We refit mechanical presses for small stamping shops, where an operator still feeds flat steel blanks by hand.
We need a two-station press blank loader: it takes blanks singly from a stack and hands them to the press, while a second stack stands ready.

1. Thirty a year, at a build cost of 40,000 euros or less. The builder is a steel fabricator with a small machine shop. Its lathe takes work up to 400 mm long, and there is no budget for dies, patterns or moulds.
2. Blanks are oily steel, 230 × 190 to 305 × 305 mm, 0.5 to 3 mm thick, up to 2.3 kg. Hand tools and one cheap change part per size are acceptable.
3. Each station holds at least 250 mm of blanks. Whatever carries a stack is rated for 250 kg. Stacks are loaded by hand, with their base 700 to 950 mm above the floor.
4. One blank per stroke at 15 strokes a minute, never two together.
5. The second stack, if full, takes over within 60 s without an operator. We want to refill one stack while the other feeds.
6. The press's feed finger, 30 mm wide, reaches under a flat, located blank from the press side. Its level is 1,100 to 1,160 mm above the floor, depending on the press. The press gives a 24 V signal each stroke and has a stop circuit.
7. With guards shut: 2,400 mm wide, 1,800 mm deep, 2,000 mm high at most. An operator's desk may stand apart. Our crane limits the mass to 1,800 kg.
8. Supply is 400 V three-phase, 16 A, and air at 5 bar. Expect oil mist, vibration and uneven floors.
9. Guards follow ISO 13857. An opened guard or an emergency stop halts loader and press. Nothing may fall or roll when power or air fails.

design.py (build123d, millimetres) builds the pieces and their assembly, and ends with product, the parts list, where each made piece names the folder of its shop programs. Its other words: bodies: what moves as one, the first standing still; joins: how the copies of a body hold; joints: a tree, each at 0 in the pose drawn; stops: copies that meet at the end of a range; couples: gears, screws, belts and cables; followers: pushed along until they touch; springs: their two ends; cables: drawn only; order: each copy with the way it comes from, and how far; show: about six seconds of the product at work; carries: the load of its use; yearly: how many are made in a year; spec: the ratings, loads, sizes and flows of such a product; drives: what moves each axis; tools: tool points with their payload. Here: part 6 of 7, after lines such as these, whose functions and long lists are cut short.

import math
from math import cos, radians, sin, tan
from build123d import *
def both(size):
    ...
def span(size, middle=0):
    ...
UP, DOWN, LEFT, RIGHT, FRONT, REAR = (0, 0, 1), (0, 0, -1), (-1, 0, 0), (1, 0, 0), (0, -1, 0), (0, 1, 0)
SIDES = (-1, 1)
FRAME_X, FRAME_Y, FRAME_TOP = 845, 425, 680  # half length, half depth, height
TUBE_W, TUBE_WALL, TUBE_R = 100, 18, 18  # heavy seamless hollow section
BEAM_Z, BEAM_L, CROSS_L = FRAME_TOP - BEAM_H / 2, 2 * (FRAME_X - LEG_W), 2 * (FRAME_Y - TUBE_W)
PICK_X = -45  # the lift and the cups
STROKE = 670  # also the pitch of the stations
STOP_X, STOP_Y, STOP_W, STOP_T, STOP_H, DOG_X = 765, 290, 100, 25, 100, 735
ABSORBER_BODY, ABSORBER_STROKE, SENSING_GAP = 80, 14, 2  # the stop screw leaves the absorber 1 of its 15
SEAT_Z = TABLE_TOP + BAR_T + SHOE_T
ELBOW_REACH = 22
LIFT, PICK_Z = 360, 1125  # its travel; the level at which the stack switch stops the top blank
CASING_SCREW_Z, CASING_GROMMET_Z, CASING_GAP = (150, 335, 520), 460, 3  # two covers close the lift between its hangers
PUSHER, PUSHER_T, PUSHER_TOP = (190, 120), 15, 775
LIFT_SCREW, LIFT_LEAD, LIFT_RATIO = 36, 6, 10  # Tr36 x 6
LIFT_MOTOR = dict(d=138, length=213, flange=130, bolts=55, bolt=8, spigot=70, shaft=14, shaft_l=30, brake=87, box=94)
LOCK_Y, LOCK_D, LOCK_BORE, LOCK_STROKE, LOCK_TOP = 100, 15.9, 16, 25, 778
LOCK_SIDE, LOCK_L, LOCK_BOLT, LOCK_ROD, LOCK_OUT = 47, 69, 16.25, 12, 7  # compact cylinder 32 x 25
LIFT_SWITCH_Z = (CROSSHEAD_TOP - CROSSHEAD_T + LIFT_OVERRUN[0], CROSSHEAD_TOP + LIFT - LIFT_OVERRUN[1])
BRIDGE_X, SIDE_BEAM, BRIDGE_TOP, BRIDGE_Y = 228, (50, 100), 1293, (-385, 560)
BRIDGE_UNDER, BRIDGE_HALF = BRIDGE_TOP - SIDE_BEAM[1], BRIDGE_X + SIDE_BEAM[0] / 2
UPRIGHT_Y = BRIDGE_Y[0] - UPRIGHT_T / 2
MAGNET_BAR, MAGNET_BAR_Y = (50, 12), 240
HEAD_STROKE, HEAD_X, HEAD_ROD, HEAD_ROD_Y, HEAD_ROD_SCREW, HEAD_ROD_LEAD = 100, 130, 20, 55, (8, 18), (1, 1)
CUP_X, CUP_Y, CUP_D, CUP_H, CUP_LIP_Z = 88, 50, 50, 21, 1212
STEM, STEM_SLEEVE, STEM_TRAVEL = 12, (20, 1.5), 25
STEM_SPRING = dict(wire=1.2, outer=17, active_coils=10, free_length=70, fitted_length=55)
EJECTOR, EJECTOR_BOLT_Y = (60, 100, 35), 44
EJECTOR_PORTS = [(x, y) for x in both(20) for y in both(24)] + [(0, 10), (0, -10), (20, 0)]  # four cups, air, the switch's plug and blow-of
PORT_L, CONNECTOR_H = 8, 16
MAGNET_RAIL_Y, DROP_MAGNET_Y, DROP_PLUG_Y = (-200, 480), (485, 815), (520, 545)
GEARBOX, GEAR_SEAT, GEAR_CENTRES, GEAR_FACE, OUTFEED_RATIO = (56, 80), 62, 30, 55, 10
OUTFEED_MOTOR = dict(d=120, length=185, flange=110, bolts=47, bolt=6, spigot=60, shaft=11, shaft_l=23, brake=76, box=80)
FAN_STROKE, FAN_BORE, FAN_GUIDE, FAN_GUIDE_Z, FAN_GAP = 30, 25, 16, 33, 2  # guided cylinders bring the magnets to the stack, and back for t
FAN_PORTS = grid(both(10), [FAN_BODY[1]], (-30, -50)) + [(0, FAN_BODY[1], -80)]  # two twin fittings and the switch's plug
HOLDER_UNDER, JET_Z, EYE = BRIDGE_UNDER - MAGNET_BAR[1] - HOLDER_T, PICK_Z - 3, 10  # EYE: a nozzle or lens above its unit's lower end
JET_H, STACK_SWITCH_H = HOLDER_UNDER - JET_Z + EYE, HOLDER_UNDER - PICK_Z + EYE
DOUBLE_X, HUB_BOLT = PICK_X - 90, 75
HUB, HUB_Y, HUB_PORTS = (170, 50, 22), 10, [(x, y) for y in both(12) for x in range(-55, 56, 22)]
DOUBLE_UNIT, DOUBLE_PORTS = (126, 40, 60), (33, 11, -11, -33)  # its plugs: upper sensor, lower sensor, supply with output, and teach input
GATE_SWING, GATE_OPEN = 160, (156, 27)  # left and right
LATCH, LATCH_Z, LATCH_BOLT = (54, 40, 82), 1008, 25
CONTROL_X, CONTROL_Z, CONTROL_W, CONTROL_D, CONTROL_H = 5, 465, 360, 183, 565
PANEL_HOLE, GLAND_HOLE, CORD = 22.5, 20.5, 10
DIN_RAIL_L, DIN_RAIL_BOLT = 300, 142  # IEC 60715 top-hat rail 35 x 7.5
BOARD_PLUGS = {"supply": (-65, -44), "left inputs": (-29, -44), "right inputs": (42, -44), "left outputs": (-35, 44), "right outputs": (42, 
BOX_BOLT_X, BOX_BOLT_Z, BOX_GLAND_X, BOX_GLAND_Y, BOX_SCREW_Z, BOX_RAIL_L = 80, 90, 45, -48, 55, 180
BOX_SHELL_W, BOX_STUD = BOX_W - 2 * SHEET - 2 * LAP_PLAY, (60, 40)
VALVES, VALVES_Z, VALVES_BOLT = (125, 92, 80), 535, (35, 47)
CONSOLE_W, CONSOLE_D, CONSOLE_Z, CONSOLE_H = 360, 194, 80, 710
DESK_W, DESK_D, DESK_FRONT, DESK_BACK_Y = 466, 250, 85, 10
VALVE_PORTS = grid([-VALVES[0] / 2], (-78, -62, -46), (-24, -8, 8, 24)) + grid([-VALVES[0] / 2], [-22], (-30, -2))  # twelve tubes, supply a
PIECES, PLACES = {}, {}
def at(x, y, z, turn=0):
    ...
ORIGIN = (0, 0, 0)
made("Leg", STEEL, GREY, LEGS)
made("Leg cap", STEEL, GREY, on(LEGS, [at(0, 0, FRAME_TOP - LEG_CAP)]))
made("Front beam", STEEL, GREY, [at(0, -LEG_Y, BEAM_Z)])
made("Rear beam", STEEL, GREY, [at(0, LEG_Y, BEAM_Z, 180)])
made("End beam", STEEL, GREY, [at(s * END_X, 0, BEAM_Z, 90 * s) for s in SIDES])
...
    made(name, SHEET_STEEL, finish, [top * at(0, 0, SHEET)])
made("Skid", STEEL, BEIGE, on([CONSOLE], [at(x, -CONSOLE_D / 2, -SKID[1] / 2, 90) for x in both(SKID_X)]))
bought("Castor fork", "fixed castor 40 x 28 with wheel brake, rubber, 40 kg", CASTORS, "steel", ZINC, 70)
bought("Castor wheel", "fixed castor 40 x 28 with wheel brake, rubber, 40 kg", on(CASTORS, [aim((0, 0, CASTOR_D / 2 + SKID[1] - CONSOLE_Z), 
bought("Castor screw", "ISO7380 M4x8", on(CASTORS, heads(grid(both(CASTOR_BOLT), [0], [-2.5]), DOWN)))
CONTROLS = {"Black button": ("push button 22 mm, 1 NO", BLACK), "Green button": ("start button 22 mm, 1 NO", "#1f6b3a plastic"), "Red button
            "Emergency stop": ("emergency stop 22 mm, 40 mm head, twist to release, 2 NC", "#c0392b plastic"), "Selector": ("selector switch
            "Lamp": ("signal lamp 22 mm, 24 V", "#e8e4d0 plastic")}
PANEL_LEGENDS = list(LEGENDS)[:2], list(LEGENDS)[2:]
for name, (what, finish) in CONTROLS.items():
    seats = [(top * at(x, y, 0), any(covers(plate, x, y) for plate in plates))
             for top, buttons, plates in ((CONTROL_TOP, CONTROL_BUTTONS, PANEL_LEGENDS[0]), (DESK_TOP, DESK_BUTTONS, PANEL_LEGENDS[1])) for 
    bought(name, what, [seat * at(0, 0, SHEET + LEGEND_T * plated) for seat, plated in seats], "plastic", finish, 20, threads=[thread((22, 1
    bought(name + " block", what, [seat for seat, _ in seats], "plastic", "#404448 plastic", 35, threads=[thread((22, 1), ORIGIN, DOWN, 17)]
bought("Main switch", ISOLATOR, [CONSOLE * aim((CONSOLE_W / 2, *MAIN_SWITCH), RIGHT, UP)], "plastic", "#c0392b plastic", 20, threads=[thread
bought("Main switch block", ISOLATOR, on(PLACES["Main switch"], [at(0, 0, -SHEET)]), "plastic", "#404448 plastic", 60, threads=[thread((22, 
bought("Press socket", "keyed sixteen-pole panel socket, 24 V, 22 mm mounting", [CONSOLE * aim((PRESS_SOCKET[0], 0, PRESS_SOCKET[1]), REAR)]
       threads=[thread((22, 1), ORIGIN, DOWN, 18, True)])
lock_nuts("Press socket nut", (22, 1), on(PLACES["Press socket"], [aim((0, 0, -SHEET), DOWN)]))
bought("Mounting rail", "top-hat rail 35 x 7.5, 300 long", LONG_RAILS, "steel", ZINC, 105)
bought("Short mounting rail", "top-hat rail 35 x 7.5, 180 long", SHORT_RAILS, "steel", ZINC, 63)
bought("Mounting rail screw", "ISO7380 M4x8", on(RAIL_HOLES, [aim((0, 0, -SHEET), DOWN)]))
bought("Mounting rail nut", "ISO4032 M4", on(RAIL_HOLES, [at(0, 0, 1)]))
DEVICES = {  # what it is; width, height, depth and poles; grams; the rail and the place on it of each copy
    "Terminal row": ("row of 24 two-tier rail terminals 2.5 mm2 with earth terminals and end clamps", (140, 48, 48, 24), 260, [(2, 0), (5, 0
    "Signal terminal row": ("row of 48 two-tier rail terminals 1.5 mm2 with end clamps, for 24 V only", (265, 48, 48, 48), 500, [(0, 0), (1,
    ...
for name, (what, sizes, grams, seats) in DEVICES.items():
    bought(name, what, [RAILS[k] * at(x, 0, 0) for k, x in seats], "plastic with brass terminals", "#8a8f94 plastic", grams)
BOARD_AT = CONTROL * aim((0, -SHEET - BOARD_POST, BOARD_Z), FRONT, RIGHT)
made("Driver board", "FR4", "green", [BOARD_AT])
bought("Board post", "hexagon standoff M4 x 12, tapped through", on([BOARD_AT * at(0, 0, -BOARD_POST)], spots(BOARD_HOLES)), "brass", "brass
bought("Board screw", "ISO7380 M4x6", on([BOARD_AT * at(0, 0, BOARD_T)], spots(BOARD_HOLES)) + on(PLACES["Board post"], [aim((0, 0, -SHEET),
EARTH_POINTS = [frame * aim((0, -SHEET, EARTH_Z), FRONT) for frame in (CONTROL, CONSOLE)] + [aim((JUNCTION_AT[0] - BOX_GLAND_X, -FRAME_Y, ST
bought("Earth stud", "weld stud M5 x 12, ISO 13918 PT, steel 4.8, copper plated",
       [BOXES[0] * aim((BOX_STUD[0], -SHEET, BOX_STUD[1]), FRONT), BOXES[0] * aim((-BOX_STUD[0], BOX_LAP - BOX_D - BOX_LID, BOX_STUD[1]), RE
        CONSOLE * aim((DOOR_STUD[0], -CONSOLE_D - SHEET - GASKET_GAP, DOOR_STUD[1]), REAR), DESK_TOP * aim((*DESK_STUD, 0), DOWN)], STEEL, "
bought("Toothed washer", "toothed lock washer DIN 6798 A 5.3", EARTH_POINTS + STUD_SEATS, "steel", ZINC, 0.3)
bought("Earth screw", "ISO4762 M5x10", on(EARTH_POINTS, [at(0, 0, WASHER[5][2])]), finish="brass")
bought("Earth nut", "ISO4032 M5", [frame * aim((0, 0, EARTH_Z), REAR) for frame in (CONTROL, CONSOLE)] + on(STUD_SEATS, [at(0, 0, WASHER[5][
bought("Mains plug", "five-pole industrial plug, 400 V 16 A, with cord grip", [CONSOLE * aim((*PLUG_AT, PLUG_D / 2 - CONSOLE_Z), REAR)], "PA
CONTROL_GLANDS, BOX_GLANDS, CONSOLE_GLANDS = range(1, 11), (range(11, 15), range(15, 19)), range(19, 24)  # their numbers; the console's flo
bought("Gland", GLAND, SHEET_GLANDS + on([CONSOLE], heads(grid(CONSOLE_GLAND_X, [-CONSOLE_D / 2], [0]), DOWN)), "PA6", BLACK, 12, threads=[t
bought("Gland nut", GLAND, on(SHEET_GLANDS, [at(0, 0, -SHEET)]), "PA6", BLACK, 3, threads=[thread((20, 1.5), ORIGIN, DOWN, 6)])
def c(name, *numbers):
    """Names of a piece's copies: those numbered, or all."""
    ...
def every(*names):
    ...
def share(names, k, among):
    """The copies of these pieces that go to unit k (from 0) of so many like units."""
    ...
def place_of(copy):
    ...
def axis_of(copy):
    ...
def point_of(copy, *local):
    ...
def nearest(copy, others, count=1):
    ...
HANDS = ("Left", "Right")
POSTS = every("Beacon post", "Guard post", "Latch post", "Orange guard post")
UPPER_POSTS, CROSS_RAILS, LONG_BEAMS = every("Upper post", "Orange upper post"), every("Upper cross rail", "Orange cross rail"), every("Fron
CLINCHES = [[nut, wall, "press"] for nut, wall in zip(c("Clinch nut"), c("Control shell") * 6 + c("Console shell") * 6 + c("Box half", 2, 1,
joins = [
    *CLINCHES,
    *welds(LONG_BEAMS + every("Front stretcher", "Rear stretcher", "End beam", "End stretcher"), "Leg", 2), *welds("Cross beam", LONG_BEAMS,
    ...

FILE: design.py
def slide(name, carrier, body, copy, axis, travel, **more):
    return {"name": name, "type": "slide", "on": carrier, "moves": body, "at": point_of(copy), "axis": list(axis), "range": travel, **more}


def hinge(name, carrier, body, copy, axis=None, **more):
    return {"name": name, "type": "hinge", "on": carrier, "moves": body, "at": point_of(copy), "axis": list(axis or axis_of(copy)), **more}


PLATE_RISE, CUP_REACH = PUSHER_TOP + LIFT - SEAT_Z, CUP_LIP_Z - PICK_Z
joints = [
    # The table rests on its rails, just clear of the hold-downs; the side rollers are set to the rails with a feeler, and turn when they touch
    slide("shuttle", "frame", "table", "Drive lug-1", RIGHT, [0, STROKE]),
    slide("lock", "frame", "lock pin", "Lock pin-1", UP, [0, LOCK_STROKE]),
    slide("lift", "frame", "lift", "Crosshead-1", UP, [0, LIFT]),
    hinge("lift screw", "frame", "lift screw", "Jack screw-1"),
    hinge("lift rotor", "frame", "lift rotor", "Lift motor rotor-1"),
    slide("head", "frame", "head", "Cup plate-1", DOWN, [0, HEAD_STROKE]),
    *[slide(f"separator {k}", "frame", f"separator {k}", f"Separator slide rod-{k}", way, [0, FAN_STROKE]) for k, way in ((1, REAR), (2, FRONT))],
    hinge("outfeed", "frame", "drive shaft", "Drive shaft-1"),
    hinge("idler", "frame", "idler shaft", "Idler shaft-1"),
    hinge("outfeed rotor", "frame", "outfeed rotor", "Outfeed motor rotor-1"),
    *[slide(f"stem {k}", "head", f"stem {k}", f"Cup stem-{k}", UP, [0, STEM_TRAVEL]) for k in range(1, 5)],
    *[slide(copy.lower(), "table", copy.lower(), copy, UP, [0, PLATE_RISE], comes_out=True) for copy in c("Stack plate")],
    *[hinge(copy.lower(), "table", copy.lower(), copy) for copy in every("Track roller", "Side roller")],
    *[slide(copy.lower(), "frame", copy.lower(), copy, axis_of(copy), travel) for copy, travel in zip(c("Absorber plunger"), ([0, ABSORBER_STROKE], [-ABSORBER_STROKE, 0]))],
    # A gate swings freely; shut, it is held by the magnet of its guard switch
    *[hinge(f"{hand.lower()} gate", "frame", f"{hand.lower()} gate", f"{hand} hinge pin-1", (0, 0, s), range=[-angle, GATE_SWING - angle], lifts_off=True, holds_by="hand")
      for s, hand, angle in zip(SIDES, HANDS, GATE_OPEN)],
]
stops = [
    {"joint": "shuttle", "at": 0, "between": ["Stop dog-1", "Stop screw-1"]}, {"joint": "shuttle", "at": STROKE, "between": ["Stop dog-2", "Stop screw-2"]},
    {"joint": "lift", "at": 0, "between": ["Lift nut-1", "Jack housing-1"]}, {"joint": "lift", "at": LIFT, "between": ["Crosshead-1", "Lift bush-1"]},
    *[{"joint": "head", "at": end, "between": ["Pick cylinder rod-1", "Pick cylinder-1"]} for end in (0, HEAD_STROKE)],
    *[{"joint": "lock", "at": end, "between": ["Lock cylinder rod-1", "Lock cylinder-1"]} for end in (0, LOCK_STROKE)],
    *[{"joint": f"separator {k}", "at": end, "between": [f"Separator slide rod-{k}", f"Separator slide-{k}"]} for k in (1, 2) for end in (0, FAN_STROKE)],
    *[{"joint": f"{hand.lower()} gate", "at": end - angle, "between": [f"{moving}-{k}", f"{fixed}-{k}"]}
      for k, hand, angle in zip((1, 2), HANDS, GATE_OPEN) for end, moving, fixed in ((0, "Gate stile", "Gate stop"), (GATE_SWING, "Gate hinge stile", "Open stop"))],
]
couples = [
    {"follows": "lift screw", "drive": "lift", "ratio": -360 / LIFT_LEAD, "between": ["Jack screw-1", "Lift nut-1"], "unit": True},
    {"follows": "lift rotor", "drive": "lift screw", "ratio": LIFT_RATIO, "between": ["Jack worm-1", "Jack screw-1"], "unit": True},
    {"follows": "outfeed rotor", "drive": "outfeed", "ratio": OUTFEED_RATIO, "between": ["Gearbox worm-1", "Gearbox wheel-1"], "unit": True},
    *[{"follows": "idler", "drive": "outfeed", "between": c("Pulley", k, k + 2), "belt": f"Belt-{k}"} for k in (1, 2)],
    *[{"follows": copy.lower(), "drive": "shuttle", "between": [copy, rail], "friction": True} for copy, rail in zip(c("Track roller"), ["Rail-1"] * 2 + ["Rear rail-1"] * 2)],
]
followers = [
    *[{"joint": copy.lower(), "between": [copy, "Pusher-1"], "toward": -1} for copy in c("Stack plate")],
    *[{"joint": copy.lower(), "between": [copy, dog], "toward": 1} for copy, dog in zip(c("Absorber plunger"), c("Stop dog"))],
]
springs = [{"copy": copy, "from": [f"stem {k}", point_of(copy)], "to": ["head", point_of(copy, 0, 0, STEM_SPRING["fitted_length"])]} for k, copy in enumerate(c("Stem spring"), 1)]

# Air at 5 bar. The lift: 2.58 N m x 10 x 0.7 in the worm, and 0.3 in the screw. The outfeed: 1.27 N m x 10 x 0.8.
drives = [
    {"joint": "shuttle", "by": ["Shuttle cylinder-1", "Shuttle cylinder rod-1"], "rated": 1400, "peak": 1680, "speed": 200, "brake": True},
    {"joint": "lock", "by": ["Lock cylinder-1", "Lock cylinder rod-1"], "rated": 340, "peak": 415, "speed": 100},
    {"joint": "lift", "by": ["Lift motor stator-1", "Lift motor rotor-1"], "rated": 5000, "peak": 9000, "speed": 13.7, "brake": True},
    {"joint": "head", "by": ["Pick cylinder-1", "Pick cylinder rod-1"], "rated": 520, "peak": 630, "speed": 400},
    *[{"joint": f"separator {k}", "by": [f"Separator slide-{k}", f"Separator slide rod-{k}"], "rated": 185, "peak": 225, "speed": 150} for k in (1, 2)],
    {"joint": "outfeed", "by": ["Outfeed motor stator-1", "Outfeed motor rotor-1"], "rated": 10, "peak": 20, "speed": 810, "brake": True},
]


# Order of assembly; each weldment is welded and painted before anything is screwed to it
def put(copies, way=UP, travel=2500):
    return [{"put": every(copies) if isinstance(copies, str) else copies, "from": list(way), "travel": travel}]


def singly(copies, way=UP, travel=2500):
    return [step for copy in (every(copies) if isinstance(copies, str) else copies) for step in put([copy], way, travel)]


def driven(copies, travel=None, sense=1):
    """Screws, washers and fittings go in along their own axes."""
    copies = every(copies) if isinstance(copies, str) else copies
    what = PIECES[copies[0].rpartition("-")[0]].get("bought", "")
    travel = travel or (float(what.split("x")[1]) + 1 if what.startswith("ISO") and "x" in what else 25)
    ways = {tuple(axis_of(copy)): None for copy in copies}
    return [step for way in ways for step in put([copy for copy in copies if tuple(axis_of(copy)) == way], [sense * v for v in way], travel)]


def way_of(copy, local):
    place = place_of(copy)
    return [round(v, 5) for v in (place * Location(local)).position - place.position]


def unit(name, steps, way=UP, travel=2500, path=None):
    """A group that is built aside, and then goes in."""
    return [{"group": name, "steps": steps}, {"put": ["@" + name], "path": path} if path else {"put": ["@" + name], "from": list(way), "travel": travel}]


def base_steps():
    steps = [*put(c("Leg", 1)), *put(every("Front beam", "Front stretcher"), RIGHT), *put(c("Leg", 2), RIGHT), *put(every("End beam", "End stretcher", "Cross beam"), REAR),
             *put(every("Rear beam", "Rear stretcher"), REAR), *put(c("Leg", 3, 4), REAR), *put("Leg cap"), *put(every("Stop block", "Cylinder pad", "Hold-down post")), *put("Box spacer", LEFT),
             *put(c("Jack block", 1, 2) + c("Sling boss", 1, 2), FRONT), *put(c("Jack block", 3, 4) + c("Sling boss", 3, 4), REAR)]
    for k in range(4):
        foot = [step for name in ("Foot plate", "Foot slide", "Foot toe", "Foot lug", "Foot rib", "Levelling nut", "Levelling screw") for step in put(share([name], k, 4))]
        steps += unit(f"foot {k + 1}", foot, FRONT if k < 2 else REAR)
    return [*steps, *driven("Foot washer"), *driven("Foot bolt")]


def lift_steps():
    carriage = [*put("Crosshead"), *put("Lift rod"), *driven("Crosshead screw")]
    deck = [*put("Lift deck"), *put("Lift bush", DOWN), *driven(c("Grease nipple", 1, 2)), *put("Rod wiper"),
            *put(every("Lock cylinder", "Lock cylinder rod"), DOWN), *put("Lock pin"), *put("Lock guide"), *driven("Lock screw"), *driven("Lock elbow")]
    lift = [*put("Lift floor"), *put(every("Jack housing", "Jack screw", "Jack worm", "Jack thrust bearing", "Jack worm bearing", "Jack seal", "Lift nut")), *driven("Jack bolt"), *driven(c("Grease nipple", 3)),
            *unit("lift carriage", carriage), *driven("Lift nut screw"), *put("Lift hanger"), *driven("Hanger foot screw"), *unit("lift deck", deck), *driven("Hanger top screw"),
            *put(every("Top bearing inner ring", "Top bearing outer ring")), *put("Jack cap", DOWN),
            *put("Pusher"), *driven("Pusher screw"), *put("Lift switch", FRONT), *driven(c("Switch nut", 3, 4), 40),
            *put("Lift cover", LEFT), *put("Motor side cover", RIGHT), *driven("Lift cover screw"), *driven("Grommet")]
    return [*unit("lift", lift), *put("Deck dowel"), *driven("Deck screw"), *put(every("Lift motor", "Lift motor stator", "Lift motor rotor", "Lift motor brake"), RIGHT), *driven("Lift motor screw")]


def shuttle_steps():
    cylinder = [*put(every("Shuttle cylinder", "Shuttle cylinder rod", "Rod lock")), *put(c("Cylinder bracket", 1), LEFT), *put(c("Cylinder bracket", 2), RIGHT), *driven("Shuttle cylinder screw"),
                *put("Shuttle joint", LEFT), *driven("Shuttle elbow"), *driven("Rod lock elbow")]
    table = [*put("Table"), *put(every("Drive lug", "Stop dog"), DOWN)]
    for k in range(1, 5):
        rollers = [step for name in ("Track roller", "Side roller") for step in driven(c(name + " stud", k) + c(name, k), 60)]
        table += unit(f"roller block {k}", [*put(c("Roller block", k)), *rollers], DOWN)
    steps = [*put(every("Rail", "Rear rail")), *put("Rail dowel"), *driven("Rail screw"), *unit("shuttle cylinder", cylinder), *driven("Bracket screw"),
             *unit("table", [*table, *driven("Roller block screw")], path=[[-25, 0, 0], [0, 0, 1000]]), *put("Hold-down claw"), *driven("Claw screw"),
             *driven("Stop nut"), *driven("Stop screw")]
    for k in range(2):
        steps += driven(share(["Absorber body", "Absorber plunger"], k, 2), 130, -1)
    steps += [*driven("Absorber nut", 40), *driven("Shuttle switch", 80, -1), *driven(c("Switch nut", 1, 2)), *put("Magazine bar"), *driven("Bar washer"), *driven("Bar screw")]
    for k in range(1, 9):
        steps += unit(f"magazine post {k}", [step for name in ("Post shoe", "Magazine post", "Post brace") for step in put(c(name, k))])
    return [*steps, *driven("Shoe washer"), *driven("Magazine screw"), *put("Stack plate")]


def conveyor_steps():
    def shaft(name, k, keys):
        return [*put(name), *put(c("Key", *keys)), *put(c("Pulley", 2 * k + 1), LEFT), *put(c("Pulley", 2 * k + 2), RIGHT), *driven(share(["Pulley set screw"], k, 2), 15)]

    def side(k, way):
        return unit(f"conveyor side {k}", [*put(c("Conveyor side", k)), *put(c("Tension block", k), way), *put(c("Gauge", k), DOWN), *driven(share(["Gauge screw"], k - 1, 2))], way)

    def bearing(k, way):
        return [*put(share(["Bearing housing", "Bearing insert"], k, 4), way), *driven(share(["Bearing washer"], k, 4)), *driven(share(["Bearing screw"], k, 4))]

    gearmotor = every("Gearbox", "Gearbox wheel", "Gearbox worm", "Outfeed motor", "Outfeed motor stator", "Outfeed motor rotor", "Outfeed motor brake")
    rails = [*put(every("Magnet rail", "Drop magnet")), *put("Conveyor spacer"), *driven("Magnet rail screw"), *put("Exit switch"), *driven("Exit switch nut", 40)]
    return [*side(1, LEFT), *unit("magnet rails", rails, RIGHT), *driven(share(["Spacer screw"], 0, 2)),
            *unit("drive shaft", shaft("Drive shaft", 1, (3, 4)), RIGHT), *bearing(2, LEFT), *put(c("Key", 5)),
            *unit("gearmotor", [*put(gearmotor), *put("Gear plate", RIGHT), *driven("Gearbox screw")], LEFT), *put("Gear post"), *driven("Gear post screw"),
            *driven("Shaft end washer"), *driven("Shaft end screw"),
            *put(c("Take-up plate", 1), LEFT), *driven(c("Take-up washer", 1, 2)), *driven(c("Take-up screw", 1, 2)), *bearing(0, LEFT), *unit("idler shaft", shaft("Idler shaft", 0, (1, 2)), RIGHT),
            *put("Belt", RIGHT), *side(2, RIGHT), *driven(share(["Spacer screw"], 1, 2)), *put(c("Take-up plate", 2), RIGHT), *driven(c("Take-up washer", 3, 4)),
            *driven(c("Take-up screw", 3, 4)), *bearing(1, RIGHT), *bearing(3, RIGHT), *driven("Bearing grub screw"), *driven("Tension nut"), *driven("Tension screw")]


def bridge_steps():
    carriage = [*put("Bush keeper"), *put("Head block"), *driven("Keeper screw"), *put("Head bush"), *put("Cup plate"), *driven("Head block screw"), *put("Head joint"), *put("Ejector"), *driven("Ejector screw"),
                *put("Upper head bush"), *driven("Upper bush screw")]
    for k in range(4):
        carriage += [*put(share(["Stem sleeve", "Cup stem", "Stem spring"], k, 4)), *put(share(["Cup fitting", "Suction cup"], k, 4), DOWN)]
    cylinder = [*put("Head top plate"), *put(every("Pick cylinder", "Pick cylinder rod", "Reed switch")), *driven("Pick cylinder screw")]
    bridge = [*put(every("Upright foot", "Column foot")), *put(every("Upright", "Column")), *put("Side beam"), *put("Cross bar"), *put("Magnet bar", DOWN), *put("Mast"),
              *unit("conveyor", conveyor_steps(), REAR), *driven("Conveyor screw"), *put(every("Belt guard", "Idler guard")), *driven("Belt guard screw"),
              *put("Head foot plate", DOWN), *put("Head rod"), *driven("Head foot screw"),
              *unit("head", [*carriage, *driven("Stem connector")]), *unit("pick cylinder", cylinder), *driven("Head top screw"), *driven("Pick elbow"),
              *unit("head cover", [*put("Head cover"), *put("Head cover lid")]), *driven("Head cover screw"), *put(c("Sheet sensor", 1)), *put(c("Sheet sensor", 2), DOWN),
              *driven("Sheet sensor nut", 100), *put("Nest post", DOWN),
              *unit("nest", [*put("Nest plate"), *put("Nest guide"), *driven("Guide washer"), *driven("Guide screw")], DOWN), *driven("Nest screw")]
    for k in range(2):
        units = c("Air jet", k + 1) + c("Stack switch")[k:]
        screws = [nearest(copy, c("Jet screw"))[0] for copy in units]
        fanner = [*put(share(["Separator slide", "Separator slide rod"], k, 2)), *put(c("Separator magnet", k + 1)), *driven(share(["Separator screw"], k, 2)), *put(c("Separator holder", k + 1)),
                  *driven(share(["Slide screw"], k, 2)), *put(units, DOWN), *driven(screws)]
        bridge += unit(f"separator {k + 1}", fanner, DOWN)
    return [*unit("bridge", [*bridge, *driven("Holder washer"), *driven("Holder screw"), *put(c("Sensor hub", 1)), *driven(c("Hub screw", 1, 2)),
                             *put("Double-blank unit"), *driven(c("Hub screw", 5, 6))]),
            *driven(share(["Bridge bolt"], 0, 2)), *driven(share(["Bridge bolt"], 1, 2))]


def guard_steps():
    steps = []
    for k, (s, hand) in enumerate(zip(SIDES, HANDS)):
        def mine(*names):
            return share(names, k, 2)

        fence = [*put(mine("Fence rail")[:1]), *put(mine("Fence stile")), *put(mine("Fence rail")[1:]), *put(mine("Fence mesh"), REAR)]
        frame = [*put(mine("Guard end rail")), *put(mine("Guard rail"), (-s, 0, 0)), *put(POSTS[2 * k:2 * k + 2], (-s, 0, 0)), *put(mine("Guard tab", "Guard cleat"), DOWN),
                 *unit(f"fence {k + 1}", fence), *put(mine("Post cap")), *put(mine("Gate stop", "Open stop") + c(f"{hand} hinge pin"), (s, 0, 0), 60)]
        steps += unit(f"guard frame {k + 1}", frame)
    upper = [*put("Upper foot"), *put(UPPER_POSTS), *put("Upper low rail"), *put(CROSS_RAILS[:1]), *put("Upper stile"), *put(CROSS_RAILS[1:]), *put("Upper side rail"),
             *put(every("Front screen", "Front screen strip"), FRONT), *put("Side screen", RIGHT), *put("Side screen strip", LEFT), *put("Top screen"),
             *unit("hood", [*put("Hood screen"), *put("Hood end screen"), *put("Hood lid")], LEFT)]
    pole = [*put("Beacon pole"), *put("Pole plate", REAR), *put("Beacon seat"), *put(every("Beacon base", "Beacon lens")), *driven("Beacon screw")]
    steps += [*put("Guard shim", DOWN, 70), *driven("Guard washer"), *driven("Guard bolt"), *unit("upper guard", upper), *driven("Upper guard washer"), *driven("Upper guard screw"),
              *unit("beacon", pole, FRONT), *driven("Pole screw"),
              *put("Guard switch", FRONT), *put("Switch cover", FRONT), *driven("Guard switch screw"), *put("Magazine switch", REAR, 40), *driven("Switch washer"), *driven("Switch screw"),
              *put("Front pane", FRONT), *driven("Pane washer"), *driven("Pane screw")]
    for k, hand in enumerate(HANDS):
        def mine(name):
            return share([name], k, 2)

        outward = [round(v, 5) for v in (SWINGS[SIDES[k]] * Location((SIDES[k], 0, 0))).position - SWINGS[SIDES[k]].position]
        gate = [*put(mine("Gate end rail")[:1]), *put(mine("Gate hinge stile") + mine("Gate corner stile")), *put(mine("Gate end rail")[1:]), *put(mine("Gate front rail")[:1]),
                *put(mine("Gate stile")), *put(mine("Gate front rail")[1:]), *put(mine("Roof rear bar")), *put(mine("Roof side bar")), *put(mine("Roof gusset"), DOWN, 100),
                *put(mine("Gate end mesh"), outward), *put(mine("Gate front mesh"), axis_of(mine("Gate front mesh")[0])), *put(mine("Roof mesh")), *put(c(f"{hand} hinge socket"), outward),
                *driven(mine("Switch key")), *driven(mine("Switch key screw"))]
        steps += unit(f"{hand.lower()} gate", gate, path=[[0, 0, 35], [800 * SIDES[k], -800 * k, 0]])
    return steps


def fitted_rail(rail, screws):
    return [*put([rail], axis_of(rail), 400), *driven(screws), *driven([copy.replace("screw", "nut") for copy in screws]),
            *put([a for a, b, how in joins if b == rail and how == "snap"], axis_of(rail), 400)]


def clinched(wall):
    return driven([nut for nut, mine, _ in CLINCHES if mine == wall], 10)


def fitted_glands(*numbers):
    return [*driven(c("Gland", *numbers)), *driven(c("Gland nut", *numbers), 12, -1)]


def earthed(stud):
    return [*driven(c("Earth stud", stud)), *driven(c("Toothed washer", len(EARTH_POINTS) + stud)), *driven(c("Earth nut", 2 + stud))]


def fitted_panel(name, k, *more):
    mine = [[copy for copy in c(kind) if nearest(copy, every("Control panel", "Desk panel")) == c(name)] for kind in CONTROLS]
    fronts = [copy for copies in mine for copy in copies]
    blocks = [copy.replace("-", " block-") for copy in fronts]
    panel = [*put(name), *more, *driven(every(*PANEL_LEGENDS[k])), *driven(fronts, 60), *driven(blocks, 60, -1)]
    return [*unit(name.lower(), panel, UP, 80), *driven(share(["Panel screw"], k, 2))]


def box_steps():
    control = [*put("Control shell"), *clinched("Control shell-1"), *put("Control floor", DOWN), *put("Control front", FRONT), *put(c("Rim bar", 1, 2)), *fitted_glands(*CONTROL_GLANDS),
               *fitted_rail("Mounting rail-1", c("Mounting rail screw", 1, 2)),
               *driven("Board post"), *driven(share(["Board screw"], 1, 2)), *put("Driver board", FRONT), *driven(share(["Board screw"], 0, 2)),
               *driven(c("Toothed washer", 1)), *driven(c("Earth screw", 1)), *driven(c("Earth nut", 1))]
    steps = [*put(c("Sensor hub", 2), LEFT, 60), *driven(c("Hub screw", 3, 4)), *put("Box strap", FRONT), *driven("Strap bolt"), *unit("control box", control, FRONT), *driven("Control box screw"),
             *driven("Control foot screw"),
             *fitted_panel("Control panel", 0), *unit("control door", [*put("Control door"), *put("Control gasket", REAR)], FRONT), *driven(share(["Door screw"], 0, 2))]
    for k, out in enumerate((FRONT, LEFT)):
        lower, upper = share(["Box half"], k, 2)[::-1]
        box = [*put(c("Box back", k + 1)), *put([lower], DOWN), *put([upper]), *([] if k else earthed(1)), *clinched(lower), *clinched(upper), *fitted_glands(*BOX_GLANDS[k]),
               *fitted_rail(f"Short mounting rail-{k + 1}", c("Mounting rail screw", 11 + 2 * k, 12 + 2 * k))]
        lid = [*singly(share(["Lid half"], k, 2), out), *put(c("Lid face", k + 1), out), *([] if k else earthed(2))]
        steps += [*unit(f"junction box {k + 1}", box, out), *driven(share(["Box screw"], k, 2)), *unit(f"lid {k + 1}", lid, out), *driven(share(["Lid screw"], k, 2))]
    steps += [*driven(c("Toothed washer", 3)), *driven(c("Earth screw", 3)), *put("Air plate", FRONT), *driven("Air plate bolt"), *put(every("Valve manifold", "Filter regulator"), FRONT), *driven("Air unit screw")]
    forward = way_of("Console shell-1", FRONT)
    console = [*put("Console shell"), *clinched("Console shell-1"), *put("Console floor", DOWN), *put("Skid", DOWN), *put("Console front", forward), *put("Desk tray"), *put("Desk cheek"), *put(c("Rim bar", 3, 4))]
    for k in range(4):
        console += put(share(["Castor fork", "Castor wheel"], k, 4), DOWN)
    console += [*driven("Castor screw"), *driven(c("Gland", *CONSOLE_GLANDS)), *driven(c("Toothed washer", 2)), *driven(c("Earth screw", 2)), *driven(c("Earth nut", 2)),
                *driven("Press socket"), *driven("Press socket nut")]
    for k in range(2, 6):
        console += fitted_rail(f"Mounting rail-{k}", c("Mounting rail screw", 2 * k - 1, 2 * k))
    console += [*driven("Main switch"), *driven("Main switch block", 30, -1), *fitted_panel("Desk panel", 1, *earthed(4)),
                *unit("console door", [*put("Console door"), *earthed(3), *put("Console gasket", way_of("Console shell-1", REAR))], forward)]
    return [*steps, *unit("console", [*console, *driven(share(["Door screw"], 1, 2))], forward), *put("Mains plug")]


order = [*base_steps(), *lift_steps(), *shuttle_steps(), *bridge_steps(), *guard_steps(), *box_steps()]


# Cables and tubes
POWER, MULTICORE, TUBING = "black rubber", "#77746c plastic", "#23262e plastic"
EARTH, WIRE, HOSE_D, TUBE_D, SMALL_TUBE_D, FINE_TUBE_D, THIN_CORD, LEAD_D, WIRE_D = "#8fae2e plastic", "#27408b plastic", 20, 8, 6, 4, 6, 4, 3
FLOOR, UNDER_BEAMS, OVER_BRIDGE, BESIDE_BRIDGE, DUCT = CORD / 2 + 1, 520, 1365, 280, 140  # heights and distances of the cable ways
COIL_AT, COIL_R = (745, 378), 135  # spare cable, hung on the right front leg
LANES = [BRIDGE_HALF + 6 + 9 * k for k in range(7)]  # of the tubes beside the bridge
UNDER_PANE = (704, 722)  # heights at which tubes and the lead turn, before and behind their notches
CONTROL_ROW, CONSOLE_ROW, POWER_ROW, JUNCTION_ROW = "Signal terminal row-1", "Signal terminal row-2", "Terminal row-1", "Terminal row-2"


def stop(body, point, way):
    return [body, [round(v, 1) for v in point], [round(v, 3) for v in way]]


def bent(corners, radius, body="frame"):
    """Straight runs between the corners, joined by arcs that are as wide as the runs allow."""
    points = [Vector(p) for p in corners]
    runs = [b - a for a, b in zip(points, points[1:])]
    ways = [run.normalized() for run in runs]
    halves = [0] + [tan(radians(u.get_angle(v)) / 2) for u, v in zip(ways, ways[1:])] + [0]
    through = [(points[0], ways[0])]
    for k in range(1, len(runs)):
        if halves[k] > 0.001:
            r = min(radius, *[runs[j].length / (halves[j] + halves[j + 1]) for j in (k - 1, k)])
            through += [(points[k] - ways[k - 1] * r * halves[k], ways[k - 1]), (points[k] + ways[k] * r * halves[k], ways[k])]
    through.append((points[-1], ways[-1]))
    return [stop(body, *this) for this, last in zip(through, [None] + through) if not last or (this[0] - last[0]).length > 3]


def cable(d, finish, *corners, radius=None):
    return {"d": d, "finish": finish, "through": bent(corners, radius or 5 * d)}


def leaving(copy, start, way, length):
    """A point of a piece, and the first corner beyond it."""
    return [point_of(copy, *start), point_of(copy, *(Vector(start) + Vector(way) * length))]


def reaching(*mouth):
    return leaving(*mouth)[::-1]


def pole(copy, k, row):
    """A terminal of a rail device (row -1 below, 1 above), and the corner in the duct before it."""
    width, high, deep, poles = DEVICES[copy.rpartition("-")[0]][1]
    return [point_of(copy, (k - (poles - 1) / 2) * width / poles, row * 0.38 * high, z) for z in (0.65 * deep - 4, DUCT)]


def wire(first, second, finish=WIRE):
    return cable(WIRE_D, finish, *first, *second[::-1])


def gripped(gland, inside, out):
    """Straight through a gland, from a corner inside to one outside."""
    return [point_of(f"Gland-{gland}", 0, 0, z) for z in (-inside, -12, 23, 22 + out)]


def cabinet(gland, row, out):
    """From a terminal row in the control box or the console, down through a gland."""
    x = (place_of(row).inverse() * place_of(f"Gland-{gland}")).position.X * DEVICES[row.rpartition("-")[0]][1][0] / DIN_RAIL_L
    return [*leaving(row, (x, -24, 18), FRONT, 50), *gripped(gland, 180 if row == POWER_ROW else 60, out)]


def junction(gland, out):
    """From the terminal row of a small box, through a gland."""
    k = gland in BOX_GLANDS[1]
    local = (BOXES[k].inverse() * place_of(f"Gland-{gland}")).position
    return gripped(gland, abs(local.Z + BOX_BOLT_Z / 3) - 12, out)


def console(gland, row, *corners):
    """Out from under the console's back."""
    return [*cabinet(gland, row, CONSOLE_Z - 22 - FLOOR), *corners]


def to_control_box(gland, z, *corners):
    """A thin lead that ends in the control box, coming in under it at that height."""
    return [*corners, *cabinet(gland, CONTROL_ROW, CONTROL_Z - 22 - z)[::-1]]


def coil(y, shrink, first, last):
    """Turns of the coil from one eighth to another, counted to the left from its right side."""
    step = 1 if last > first else -1
    r = (COIL_R - shrink) / cos(radians(22.5))
    return [(COIL_AT[0] + r * cos(radians(45 * k)), y - 1.5 * abs(k - first), COIL_AT[1] + r * sin(radians(45 * k))) for k in range(first, last + step, step)]


def socket(hub, k, out=36):
    return reaching(f"Sensor hub-{hub}", (*HUB_PORTS[k], HUB[2] + 14), UP, out)


def lead(hub, k, *corners):
    return cable(LEAD_D, POWER, *corners, *socket(hub, k))


def double_lead(k, x):
    """From a plug of the double-blank unit, back to the middle cross bar and along it to x."""
    plug, corner = leaving("Double-blank unit-1", (DOUBLE_PORTS[k], 0, DOUBLE_UNIT[2] + 14), UP, 36 + 6 * k)
    return [plug, corner, (BRIDGE_X, MAGNET_BAR_Y, corner[2]), (x, MAGNET_BAR_Y, corner[2])]


def elbow(copy, tube, out):
    return reaching(copy, (ELBOW_REACH - 10, 0, 10 + tube / 2), RIGHT, 10 + out)


def valve(k, out):
    return leaving("Valve manifold-1", Vector(VALVE_PORTS[k]) + Vector(LEFT) * PORT_L, LEFT, out)


def under_frame(k, out, z):
    """From a valve, in under the front beam."""
    port, corner = valve(k, out)
    return [port, corner, (corner[0], TUBE_W - FRAME_Y + 40, z)]


def up_the_bridge(k, out, lane):
    """From a valve, in under the pane and up beside the right upright to the side beam."""
    port, corner = valve(k, out)
    x = LANES[lane]
    return [port, corner, (x, -FRAME_Y - 10, FRAME_TOP - 40), (x, -FRAME_Y - 10, UNDER_PANE[0]), (x, UPRIGHT_Y, UNDER_PANE[1]), (x, UPRIGHT_Y, BRIDGE_TOP - 30)]


def ejector_port(k, out):
    return leaving("Ejector-1", (*EJECTOR_PORTS[k], EJECTOR[2] + PORT_L), UP, out)


def board_plug(name, out):
    x, y = BOARD_PLUGS[name]
    return leaving("Driver board-1", (x, y + y / abs(y) * 5, 6), (0, y / abs(y), 0), out)


def earth(k, out):
    return leaving(f"Earth screw-{k}", (0, 0, 5), UP, out)


def stud(k, out):
    return leaving(f"Earth stud-{k}", (0, 0, 12), UP, out)


def fan_port(slide, k, out):
    return leaving(f"Separator slide-{slide}", Vector(FAN_PORTS[k]) + Vector(REAR) * PORT_L, REAR, out)


def drop_plug(magnet, k, out):
    return leaving(f"Drop magnet-{magnet}", (0, DROP_PLUG_Y[k], PORT_L), UP, out)


def contact(block, side):
    return leaving(block, (0, 12 * side, -44), DOWN, 18)


def button_lead(block, side, target):
    start = contact(block, side)
    if place_of(block).position.X < FRAME_X:
        return cable(WIRE_D, WIRE, *start, *target[::-1])
    x = (CONSOLE.inverse() * place_of(block)).position.X
    opening = (CONSOLE * at(max(-125, min(125, x)), -DUCT + 20, CONSOLE_H + 5)).position
    below = (CONSOLE * at(0.6 * x, -DUCT, CONSOLE_H - 50)).position
    return cable(WIRE_D, WIRE, *start, opening, below, *target[::-1])


def panel_wires(top, device, common, stop_poles):
    """The 24 V common loops from block to block; each block has its own wire back, the emergency stop its own pair."""
    local = {copy: (top.inverse() * place_of(copy)).position for name in CONTROLS for copy in c(name + " block")}
    blocks = sorted((copy for copy, p in local.items() if p.length < DESK_W), key=lambda copy: (round(local[copy].X), local[copy].Y))
    emergency, = (copy for copy in blocks if "Emergency" in copy)
    blocks.remove(emergency)
    return [button_lead(blocks[0], -1, pole(device, common, 1)), *[wire(contact(a, -1), contact(b, -1)) for a, b in zip(blocks, blocks[1:])],
            *[button_lead(copy, 1, pole(device, 4 + k, 1)) for k, copy in enumerate(blocks)], *[button_lead(emergency, side, end) for side, end in zip(SIDES, stop_poles)]]


SENSOR_GLANDS, JUNCTION_GLANDS = BOX_GLANDS[1], BOX_GLANDS[0]
LEFT_WAY = -BESIDE_BRIDGE

# 400 V three-phase, 2 A (5 A as the lift starts): mains plug > 5 x 1.5 mm2 cord > terminal row 1 > main switch > breaker > power supply, and > line contactor > contactors.
#   Lift motor 1.1 A and its brake: contactors 1 (up) and 2 (down), interlocked > terminal row 1 > 12 x 0.75 mm2 power cable > terminal row 2 > 7 x 1 mm2 motor cable.
#   Outfeed motor 0.65 A and its brake: contactor 3 > the same power cable > terminal row 2 > 7 x 1 mm2 motor cable.
#   Earth goes to the frame, the control box, the console with its door and desk, and the junction box with its lid.
# 24 V 5 A from the power supply, 3.9 A at most: controller 0.5, safety relays 0.2, contactor coils 0.3, valves 0.7, beacon 0.15, gate locks 0.4, drop magnets 1, double-blank unit 0.1, sensors and lamps 0.55.
#   It has its own signal rows in console (78 of 96 ways) and control box (79 of 96). Three multicores join them: outputs, inputs, and stop circuits with supplies.
#   Controller outputs > driver board, whose high-side switches each have their own fuse, on three fused supplies:
#     always on: beacon, left gate lock, right gate lock, drop magnets, each by its own lead from the control box;
#     through the safety relay: air on, lock pin, head up, head down, vacuum, release, jets, separators, by the valve cable;
#     through the safety relay too: shuttle left, shuttle right, rod brake off, by the valve cable.
#   The pressure switch reports back through the valve cable.
#   Hub 1 (head up and down, vacuum, stack top, two magazines, two separators, double-blank unit, exit) and hub 2 (shuttle ends, lift ends, lock pin down and in) > trunks > terminal row 3 > control box > controller.
#   The double-blank unit drives the sender and reads the receiver. The controller teaches it on one blank of each job, and takes a missing output as a double.
#   Safety relay, two channels: both emergency stops in series with the gate relay's contacts and the press's stop and guard contacts. It feeds the line contactor, the contactor coils and the valves,
#     resets only if all four mirror contacts are shut, and opens the press's stop circuit with two contacts of its own.
#     When it drops, the motors lose power at two contactors in series, their brakes and the rod brake close by springs, and check valves hold the head and the vacuum.
#   Gate relay, two channels, always supplied: both guard switches. One of its contacts lies in each channel of the safety relay, for the three bays are one guarded space:
#     either gate, once open, cuts lift, outfeed, head, separators, lock pin and shuttle, dumps the air and stops the press. With the gate shut again, the feed waits for the start button.
#     Only the outer magazine's gate is unlocked, and only after the stop button has ended the feed: head up and empty, separators back, lock pin in, both motors braked.
#     The shuttle moves with the lift down, the head up, the separators back, the pin down and both gates locked.
#   The press socket carries those stop circuits, the cam signal that starts each feed, and the fault contact.
# Air, 5 bar: filter regulator > soft-start dump valve > valve terminal > tubes; the rear jet's tube runs in the thick hose.
#   The shuttle's 5/3 valve feeds both chambers at rest, so they are full before the rod brake lets go and the flow controls always have air to work on.
#   The head's 5/3 valve stands on a double pilot check valve.
#   The separators' valve stands on a flow control plate, which throttles their exhaust both ways.
#   Hand-over: 10 before the head is up its reed switch ends the vacuum, and the release valve blows through the cups; the magnet rails take the blank.
#   The belts run it against the gauges and stop; on the cam signal the drop magnets let go, and it falls flat between the nest's guides. A double blank stops the feed.
cables = [
    # Across the floor
    cable(CORD, POWER, *cabinet(CONSOLE_GLANDS[4], POWER_ROW, CONSOLE_Z - 22 - FLOOR), *[(CONSOLE * at(x, y, FLOOR - CONSOLE_Z)).position for x, y in ((100, -310), (-60, -330), (-60, -200), (-75, -100), (-60, 20))],
          *reaching("Mains plug-1", ORIGIN, DOWN, 70), radius=200),
    cable(CORD, POWER, *console(CONSOLE_GLANDS[0], POWER_ROW, (1450, -850, FLOOR), (1313, -640, FLOOR), (1200, -490, FLOOR), (1037, -495, 200), (1000, -495, 420)), *coil(-492, 0, 2, 11), (560, -560, 400),
          (400, -500, 400), (380, -280, 400), (-240, -280, 400), (-240, -473, 440), (-240, -473, 690), *junction(JUNCTION_GLANDS[0], 48)[::-1], radius=300),
    cable(CORD, MULTICORE, *console(CONSOLE_GLANDS[3], CONSOLE_ROW, (1536, -800, FLOOR), (1650, -510, FLOOR), (1290, -290, FLOOR), (1014, -490, 255)), *coil(-507, 18, 1, 11), (560, -535, 290), (350, -525, 350),
          (230, -525, 400), *cabinet(CONTROL_GLANDS[5], CONTROL_ROW, 50)[::-1], radius=300),

    cable(CORD, MULTICORE, *console(CONSOLE_GLANDS[2], CONSOLE_ROW, (1490, -825, FLOOR), (1220, -560, FLOOR), (922, -560, 224), (736, -560, 390), (475, -560, 380), (320, -550, 290), (190, -540, 300)),
          *cabinet(CONTROL_GLANDS[4], CONTROL_ROW, 90)[::-1], radius=300),
    cable(CORD, POWER, *console(CONSOLE_GLANDS[1], CONSOLE_ROW, (1480, -800, FLOOR), (1180, -520, FLOOR), (1014, -520, 83)), *coil(-522, 6, 6, -4), (500, -580, 400), (330, -580, 330), (130, -570, 340),
          *cabinet(CONTROL_GLANDS[3], CONTROL_ROW, 70)[::-1], radius=300),
    cable(TUBE_D, MULTICORE, *junction(SENSOR_GLANDS[2], 40), (-862, -130, 235), (-700, -20, 200), (-624, -33, FLOOR), (-500, -160, FLOOR), (-224, -70, FLOOR), (68, -244, FLOOR), (400, -480, FLOOR), (475, -500, 172), (470, -600, 360), (0, -600, 350),
          *cabinet(CONTROL_GLANDS[2], CONTROL_ROW, 60)[::-1], radius=300),
    cable(TUBE_D, MULTICORE, *junction(SENSOR_GLANDS[3], 40), (-862, -70, 235), (-700, 10, 200), (-624, -15, FLOOR), (-490, -135, FLOOR), (-224, -50, FLOOR), (100, -245, FLOOR), (259, -380, 119), (400, -490, 250), (400, -620, 390), (-60, -620, 370),
          *cabinet(CONTROL_GLANDS[1], CONTROL_ROW, 50)[::-1], radius=300),
    # Motors, valves, trunks and earth
    cable(CORD, POWER, *junction(JUNCTION_GLANDS[2], 90), (-190, -473, 288), (-190, -473, 380), (-190, -260, 380), (-190, -260, 167), (375, -260, 167),
          *reaching("Lift motor-1", (0, LIFT_MOTOR["d"] / 2 + 24, -51 - LIFT_MOTOR["box"]), DOWN, 160)),
    cable(CORD, POWER, *junction(JUNCTION_GLANDS[1], 50), (-262, -490, 692), (-262, -490, 500), (-262, 260, 500), (-275, 445, 500), (-275, 445, OVER_BRIDGE),
          *reaching("Outfeed motor-1", (0, OUTFEED_MOTOR["d"] / 2 + 24, -51 - OUTFEED_MOTOR["box"]), DOWN, 100)),
    cable(TUBE_D, POWER, *cabinet(CONTROL_GLANDS[0], CONTROL_ROW, 50), (-60, -440, 393), (-60, -300, 385), (635, -300, 385), (635, -486, 400),
          *reaching("Valve manifold-1", (VALVES[0] / 2 + 14, -55, 0), RIGHT, 48)),
    cable(CORD, MULTICORE, *leaving("Sensor hub-1", (HUB[0] / 2 + 12, 0, HUB[2] / 2), RIGHT, 33), (-293, 220, 1304), (-293, 436, 1304), (-293, 436, UNDER_BEAMS), (-293, 280, UNDER_BEAMS), (-690, 100, UNDER_BEAMS),
          (-690, -40, 700), *junction(SENSOR_GLANDS[0], 63)[::-1]),
    cable(CORD, MULTICORE, *leaving("Sensor hub-2", (HUB[0] / 2 + 12, 0, HUB[2] / 2), RIGHT, 60), (-600, -157, BEAM_Z), (-700, -110, 700), (-865, -110, 700), *junction(SENSOR_GLANDS[1], 63)[::-1]),
    cable(THIN_CORD, EARTH, *junction(JUNCTION_GLANDS[3], 73), earth(3, 0)[0]),
    wire(pole(CONTROL_ROW, 23, -1), earth(1, 140), EARTH), wire(pole(POWER_ROW, 0, -1), earth(2, 140), EARTH),
    wire(pole(POWER_ROW, 1, -1), stud(3, 30), EARTH), cable(WIRE_D, EARTH, *pole(POWER_ROW, 23, 1), (CONSOLE * at(135, -DUCT + 10, CONSOLE_H - 20)).position, *stud(4, 25)[::-1]),
    wire(leaving(JUNCTION_ROW, (BOX_STUD[0], 18, 27), UP, 40), stud(1, 55), EARTH), wire(leaving(JUNCTION_ROW, (-BOX_STUD[0], 18, 27), UP, 35), stud(2, 40), EARTH),
    # Sensors on the bridge
    lead(1, 6, *leaving("Stack switch-1", (0, 21, EYE - STACK_SWITCH_H), REAR, 50), (-200, -217, 1165), (LEFT_WAY, -217, 1165), (LEFT_WAY, -130, OVER_BRIDGE)),
    lead(1, 7, *leaving("Magazine switch-1", (0, -30.5, -14), FRONT, 22), (LEFT_WAY - 6, -371, 1177), (LEFT_WAY - 6, -130, OVER_BRIDGE)),
    lead(1, 8, *leaving("Magazine switch-2", (0, -30.5, -14), FRONT, 22), (LEFT_WAY - 12, -350, 1177), (LEFT_WAY - 12, -110, OVER_BRIDGE)),
    cable(LEAD_D, POWER, *double_lead(0, DOUBLE_X), point_of("Sheet sensor-1", 0, 0, -100)),
    cable(LEAD_D, POWER, *double_lead(1, LEFT_WAY), (LEFT_WAY, MAGNET_BAR_Y, 1065), *reaching("Sheet sensor-2", (0, 0, -100), DOWN, 28)),
    lead(1, 5, *double_lead(2, -200)),
    lead(1, 10, *double_lead(3, -BRIDGE_X)),
    lead(1, 11, *leaving("Exit switch-1", (0, 0, -60), DOWN, 16), (PICK_X, 400, 1280), (PICK_X, 400, OVER_BRIDGE), (-200, 330, OVER_BRIDGE + 15)),
    lead(1, 1, *fan_port(1, 4, 25), (LEFT_WAY - 18, -301, 1095), (LEFT_WAY - 18, -301, 1200), (LEFT_WAY - 18, -90, OVER_BRIDGE)),
    lead(1, 2, *fan_port(2, 4, 58), (LEFT_WAY + 10, 334, 1095), (LEFT_WAY + 10, 334, OVER_BRIDGE + 30), (-240, 90, OVER_BRIDGE + 30)),
    *[lead(1, 4 - k, *leaving(copy, (3, 0, 0), RIGHT, 90 + 6 * k), (HEAD_X, 190 + 6 * k, 1320), (-170, 190 + 6 * k, 1320), (-185, 110, OVER_BRIDGE)) for k, copy in enumerate(c("Reed switch"))],
    {"d": LEAD_D, "finish": POWER, "through": [*bent([*ejector_port(5, 100), (-120, -15, 1570)], 50, "head"), *bent([(-216, -45, 1420), socket(1, 0)[1]], 50)]},
    # Sensors on the base
    lead(2, 0, *leaving("Shuttle switch-1", (0, 0, -70), DOWN, 60), (-867, STOP_Y, UNDER_BEAMS), (-420, 70, UNDER_BEAMS)),
    lead(2, 1, *leaving("Shuttle switch-2", (0, 0, -70), DOWN, 60), (867, STOP_Y, UNDER_BEAMS), (-400, STOP_Y - 30, UNDER_BEAMS), (-400, 50, UNDER_BEAMS + 20)),
    lead(2, 5, *leaving("Lift switch-1", (0, 0, -50), DOWN, 30), (-380, -213, LIFT_SWITCH_Z[0]), (-380, -70, UNDER_BEAMS)),
    lead(2, 4, *leaving("Lift switch-2", (0, 0, -50), DOWN, 22), (15, -205, UNDER_BEAMS + 12), (-390, -205, UNDER_BEAMS + 12), (-390, -50, UNDER_BEAMS + 30)),
    *[lead(2, 3 - k, *leaving("Lock cylinder-1", (-LOCK_SIDE / 2, y, z), LEFT, 45), *[(x, LOCK_Y + y, CASING_GROMMET_Z) for x in (-113, -200)], (-410, 40 + y, UNDER_BEAMS + 15))
      for k, (y, z) in enumerate(zip(both(3), span(LOCK_STROKE, -LOCK_L / 2)))],  # pin down, pin in
    # Gate locks, beacon and drop magnets
    cable(THIN_CORD, MULTICORE, *to_control_box(CONTROL_GLANDS[7], 405, *leaving("Guard switch-1", (LATCH[0] / 2, -20, -25), RIGHT, 60), (-188, -464, 850), (-188, -464, 420), (-150, -600, 405))),
    cable(THIN_CORD, MULTICORE, *to_control_box(CONTROL_GLANDS[9], 415, *leaving("Guard switch-2", (-LATCH[0] / 2, -20, -25), LEFT, 50), (215, -460, 800), (215, -460, 430), (190, -575, 415))),
    cable(THIN_CORD, POWER, *to_control_box(CONTROL_GLANDS[6], 420, *leaving("Beacon base-1", (0, 0, 12), DOWN, 660), (-181, -445, 940), (-181, -445, 430), (-165, -560, 420))),
    cable(THIN_CORD, POWER, *to_control_box(CONTROL_GLANDS[8], 390, *drop_plug(1, 0, 30), (-55, 455, 1267), (-55, 455, 1330), (-195, 455, 1330), (-195, 380, 1275), (-195, -395, 1275), (-195, -395, UNDER_PANE[1]),
                                            (-190, -432, UNDER_PANE[0]), (-190, -432, 410), (-140, -612, 390))),
    cable(LEAD_D, POWER, *drop_plug(1, 1, 30), *drop_plug(2, 1, 30)[::-1]),
    # Inside the console and the control box
    wire(pole(POWER_ROW, 1, 1), contact("Main switch block-1", -1), POWER), wire(contact("Main switch block-1", 1), pole("Breaker-1", 1, -1), POWER),
    wire(pole("Breaker-1", 0, 1), pole("Power supply-1", 0, -1), POWER), wire(pole("Breaker-1", 1, 1), pole("Line contactor-1", 1, 1), POWER),
    *[way for k, copy in enumerate(c("Contactor")) for way in (wire(pole("Line contactor-1", k, -1), pole(copy, 1, 1), POWER), wire(pole(copy, 1, -1), pole(POWER_ROW, 4 + 3 * k, 1), POWER),
                                                               wire(pole("Controller-1", 4 + k, -1), pole(copy, 3, 1)), wire(pole(copy, 3, -1), pole("Safety relay-1", k, -1)))],
    wire(pole("Line contactor-1", 3, 1), pole("Safety relay-1", 1, 1)), wire(pole("Line contactor-1", 3, -1), pole("Power supply-1", 1, -1)),
    wire(pole("Power supply-1", 2, 1), pole("Controller-1", 0, 1)), wire(pole("Power supply-1", 3, -1), pole("Safety relay-1", 0, 1)), wire(pole("Power supply-1", 2, -1), pole(CONSOLE_ROW, 4, 1)),
    wire(pole("Controller-1", 12, -1), pole(CONSOLE_ROW, 16, 1)), wire(pole("Controller-1", 20, -1), pole(CONSOLE_ROW, 28, 1)),
    wire(pole("Safety relay-1", 4, -1), pole(CONSOLE_ROW, 40, 1)), wire(pole("Safety relay-1", 5, 1), pole(CONSOLE_ROW, 43, 1)),
    wire(leaving("Press socket-1", (0, 0, -18), DOWN, DUCT - 16), pole(CONSOLE_ROW, 46, -1)),
    wire(pole("Power supply-1", 3, 1), pole("Gate relay-1", 0, 1)), wire(pole(CONSOLE_ROW, 37, 1), pole("Gate relay-1", 0, -1)),  # the gate relay's supply, and the guard switches
    wire(pole(CONSOLE_ROW, 45, 1), pole("Gate relay-1", 1, 1)), wire(pole("Gate relay-1", 1, -1), pole("Safety relay-1", 3, -1)),  # the stop circuit's first channel
    wire(pole(CONSOLE_ROW, 46, 1), pole("Gate relay-1", 2, 1)), wire(pole("Gate relay-1", 2, -1), pole("Safety relay-1", 5, -1)),  # and its second
    *panel_wires(DESK_TOP, "Controller-1", 1, [pole("Safety relay-1", k, 1) for k in (2, 4)]),
    *panel_wires(CONTROL_TOP, CONTROL_ROW, 2, [pole(CONTROL_ROW, k, 1) for k in (44, 46)]),
    *[cable(WIRE_D, WIRE, *board_plug(name, 25), (BOARD_AT * at(x, y + y / abs(y) * 30, 50)).position, *pole(CONTROL_ROW, 22 + 4 * k, 1)[::-1]) for k, (name, (x, y)) in enumerate(BOARD_PLUGS.items())],
    # Air
    cable(TUBE_D, TUBING, *leaving("Filter regulator-1", (-52, -42, -6), LEFT, 52), *valve(12, 33)[::-1]),
    cable(TUBE_D, TUBING, *under_frame(0, 60, 450), (10, -233.5, 450), *elbow("Shuttle elbow-1", TUBE_D, 100)),
    cable(TUBE_D, TUBING, *under_frame(4, 75, 430), (364, -233.5, 500), (700, -233.5, 500), *elbow("Shuttle elbow-2", TUBE_D, 49)),
    cable(SMALL_TUBE_D, TUBING, *under_frame(8, 120, 415), (-55, -234.5, 415), *elbow("Rod lock elbow-1", SMALL_TUBE_D, 100)),
    cable(SMALL_TUBE_D, TUBING, *under_frame(1, 90, 470), (300, LOCK_Y - 3.5, CASING_GROMMET_Z), (10, LOCK_Y - 3.5, CASING_GROMMET_Z), (-8.5, 65, 520), *elbow("Lock elbow-1", SMALL_TUBE_D, 36)),
    cable(SMALL_TUBE_D, TUBING, *under_frame(5, 105, 445), (310, LOCK_Y + 3.5, CASING_GROMMET_Z), (0, LOCK_Y + 3.5, CASING_GROMMET_Z), *elbow("Lock elbow-2", SMALL_TUBE_D, 70)),
    *[cable(TUBE_D, TUBING, *up_the_bridge(2 + 4 * k, 130, k), (LANES[k], 41, BRIDGE_TOP - 30), *elbow(copy, TUBE_D, 107 + 9 * k)) for k, copy in enumerate(c("Pick elbow"))],
    # Vacuum and release
    *[{"d": SMALL_TUBE_D, "finish": TUBING, "through": [*bent([*up_the_bridge(port, 110, lane), (LANES[lane], y, BRIDGE_TOP - 30), (LANES[lane], y, 1400)], 30),
                                                        *bent([(60, y - 10, 1600), *ejector_port(inlet, 130)[::-1]], 60, "head")]} for port, lane, y, inlet in ((3, 2, 165, 4), (7, 3, 150, 6))],
    # The separators' slides, the rear one looped from the front one
    *[cable(FINE_TUBE_D, TUBING, *up_the_bridge(9 + k, 95, 5 + k)[:-1], (LANES[5 + k], UPRIGHT_Y, 1160 - 6 * k), (LANES[5 + k], -345, 1160 - 6 * k), (100, -345, 1160 - 6 * k), *fan_port(1, k, 68)[::-1]) for k in range(2)],
    *[cable(FINE_TUBE_D, TUBING, *fan_port(1, 2 + k, 30), (0, -315, 1166 - 6 * k), (LANES[5 + k], -315, 1166 - 6 * k), *[(LANES[5 + k], y, BRIDGE_TOP - 30) for y in both(315)], (LANES[5 + k], 315, 1166 - 6 * k),
            *fan_port(2, 2 + k, 38)[::-1]) for k in range(2)],
    cable(SMALL_TUBE_D, TUBING, *up_the_bridge(11, 100, 4)[:-1], (LANES[4], UPRIGHT_Y, 1174), (LANES[4], -332, 1174), (7, -332, 1174), (7, -290, JET_Z), *reaching("Air jet-1", (0, 21, EYE - JET_H), REAR, 60)),
    cable(HOSE_D, POWER, *valve(13, 170), (270, -265, UNDER_BEAMS + 10), (-210, -265, UNDER_BEAMS - 25), (-210, -448, UNDER_BEAMS - 25), (-235, -445, 725), (-340, -368, 725), (-350, -368, 900), (-362, -335, 1080),
          (-362, -335, 1246), (-398, -100, 1246), (-398, 120, 1246), (-358, 400, 1250), (-362, 290, 1060), (-245, 215, 955), (-97, 280, 985), *reaching("Air jet-2", (0, 21, EYE - JET_H), REAR, 130), radius=90),
    *[{"d": SMALL_TUBE_D, "finish": TUBING, "through": [*bent([*ejector_port(k, 90), (Vector(ejector_port(k, 90)[1]) + Vector(point_of(copy, 0, 0, 111))) / 2], 40, "head"),
                                                        *bent(reaching(copy, (0, 0, CONNECTOR_H), UP, 20), 40, f"stem {k + 1}")]}
      for k, copy in enumerate(c("Stem connector"))],
]


STACK_WEIGHT, BLANK_PULL = 2450, 100  # newtons: a full magazine; the heaviest blank as it parts from the oily stack
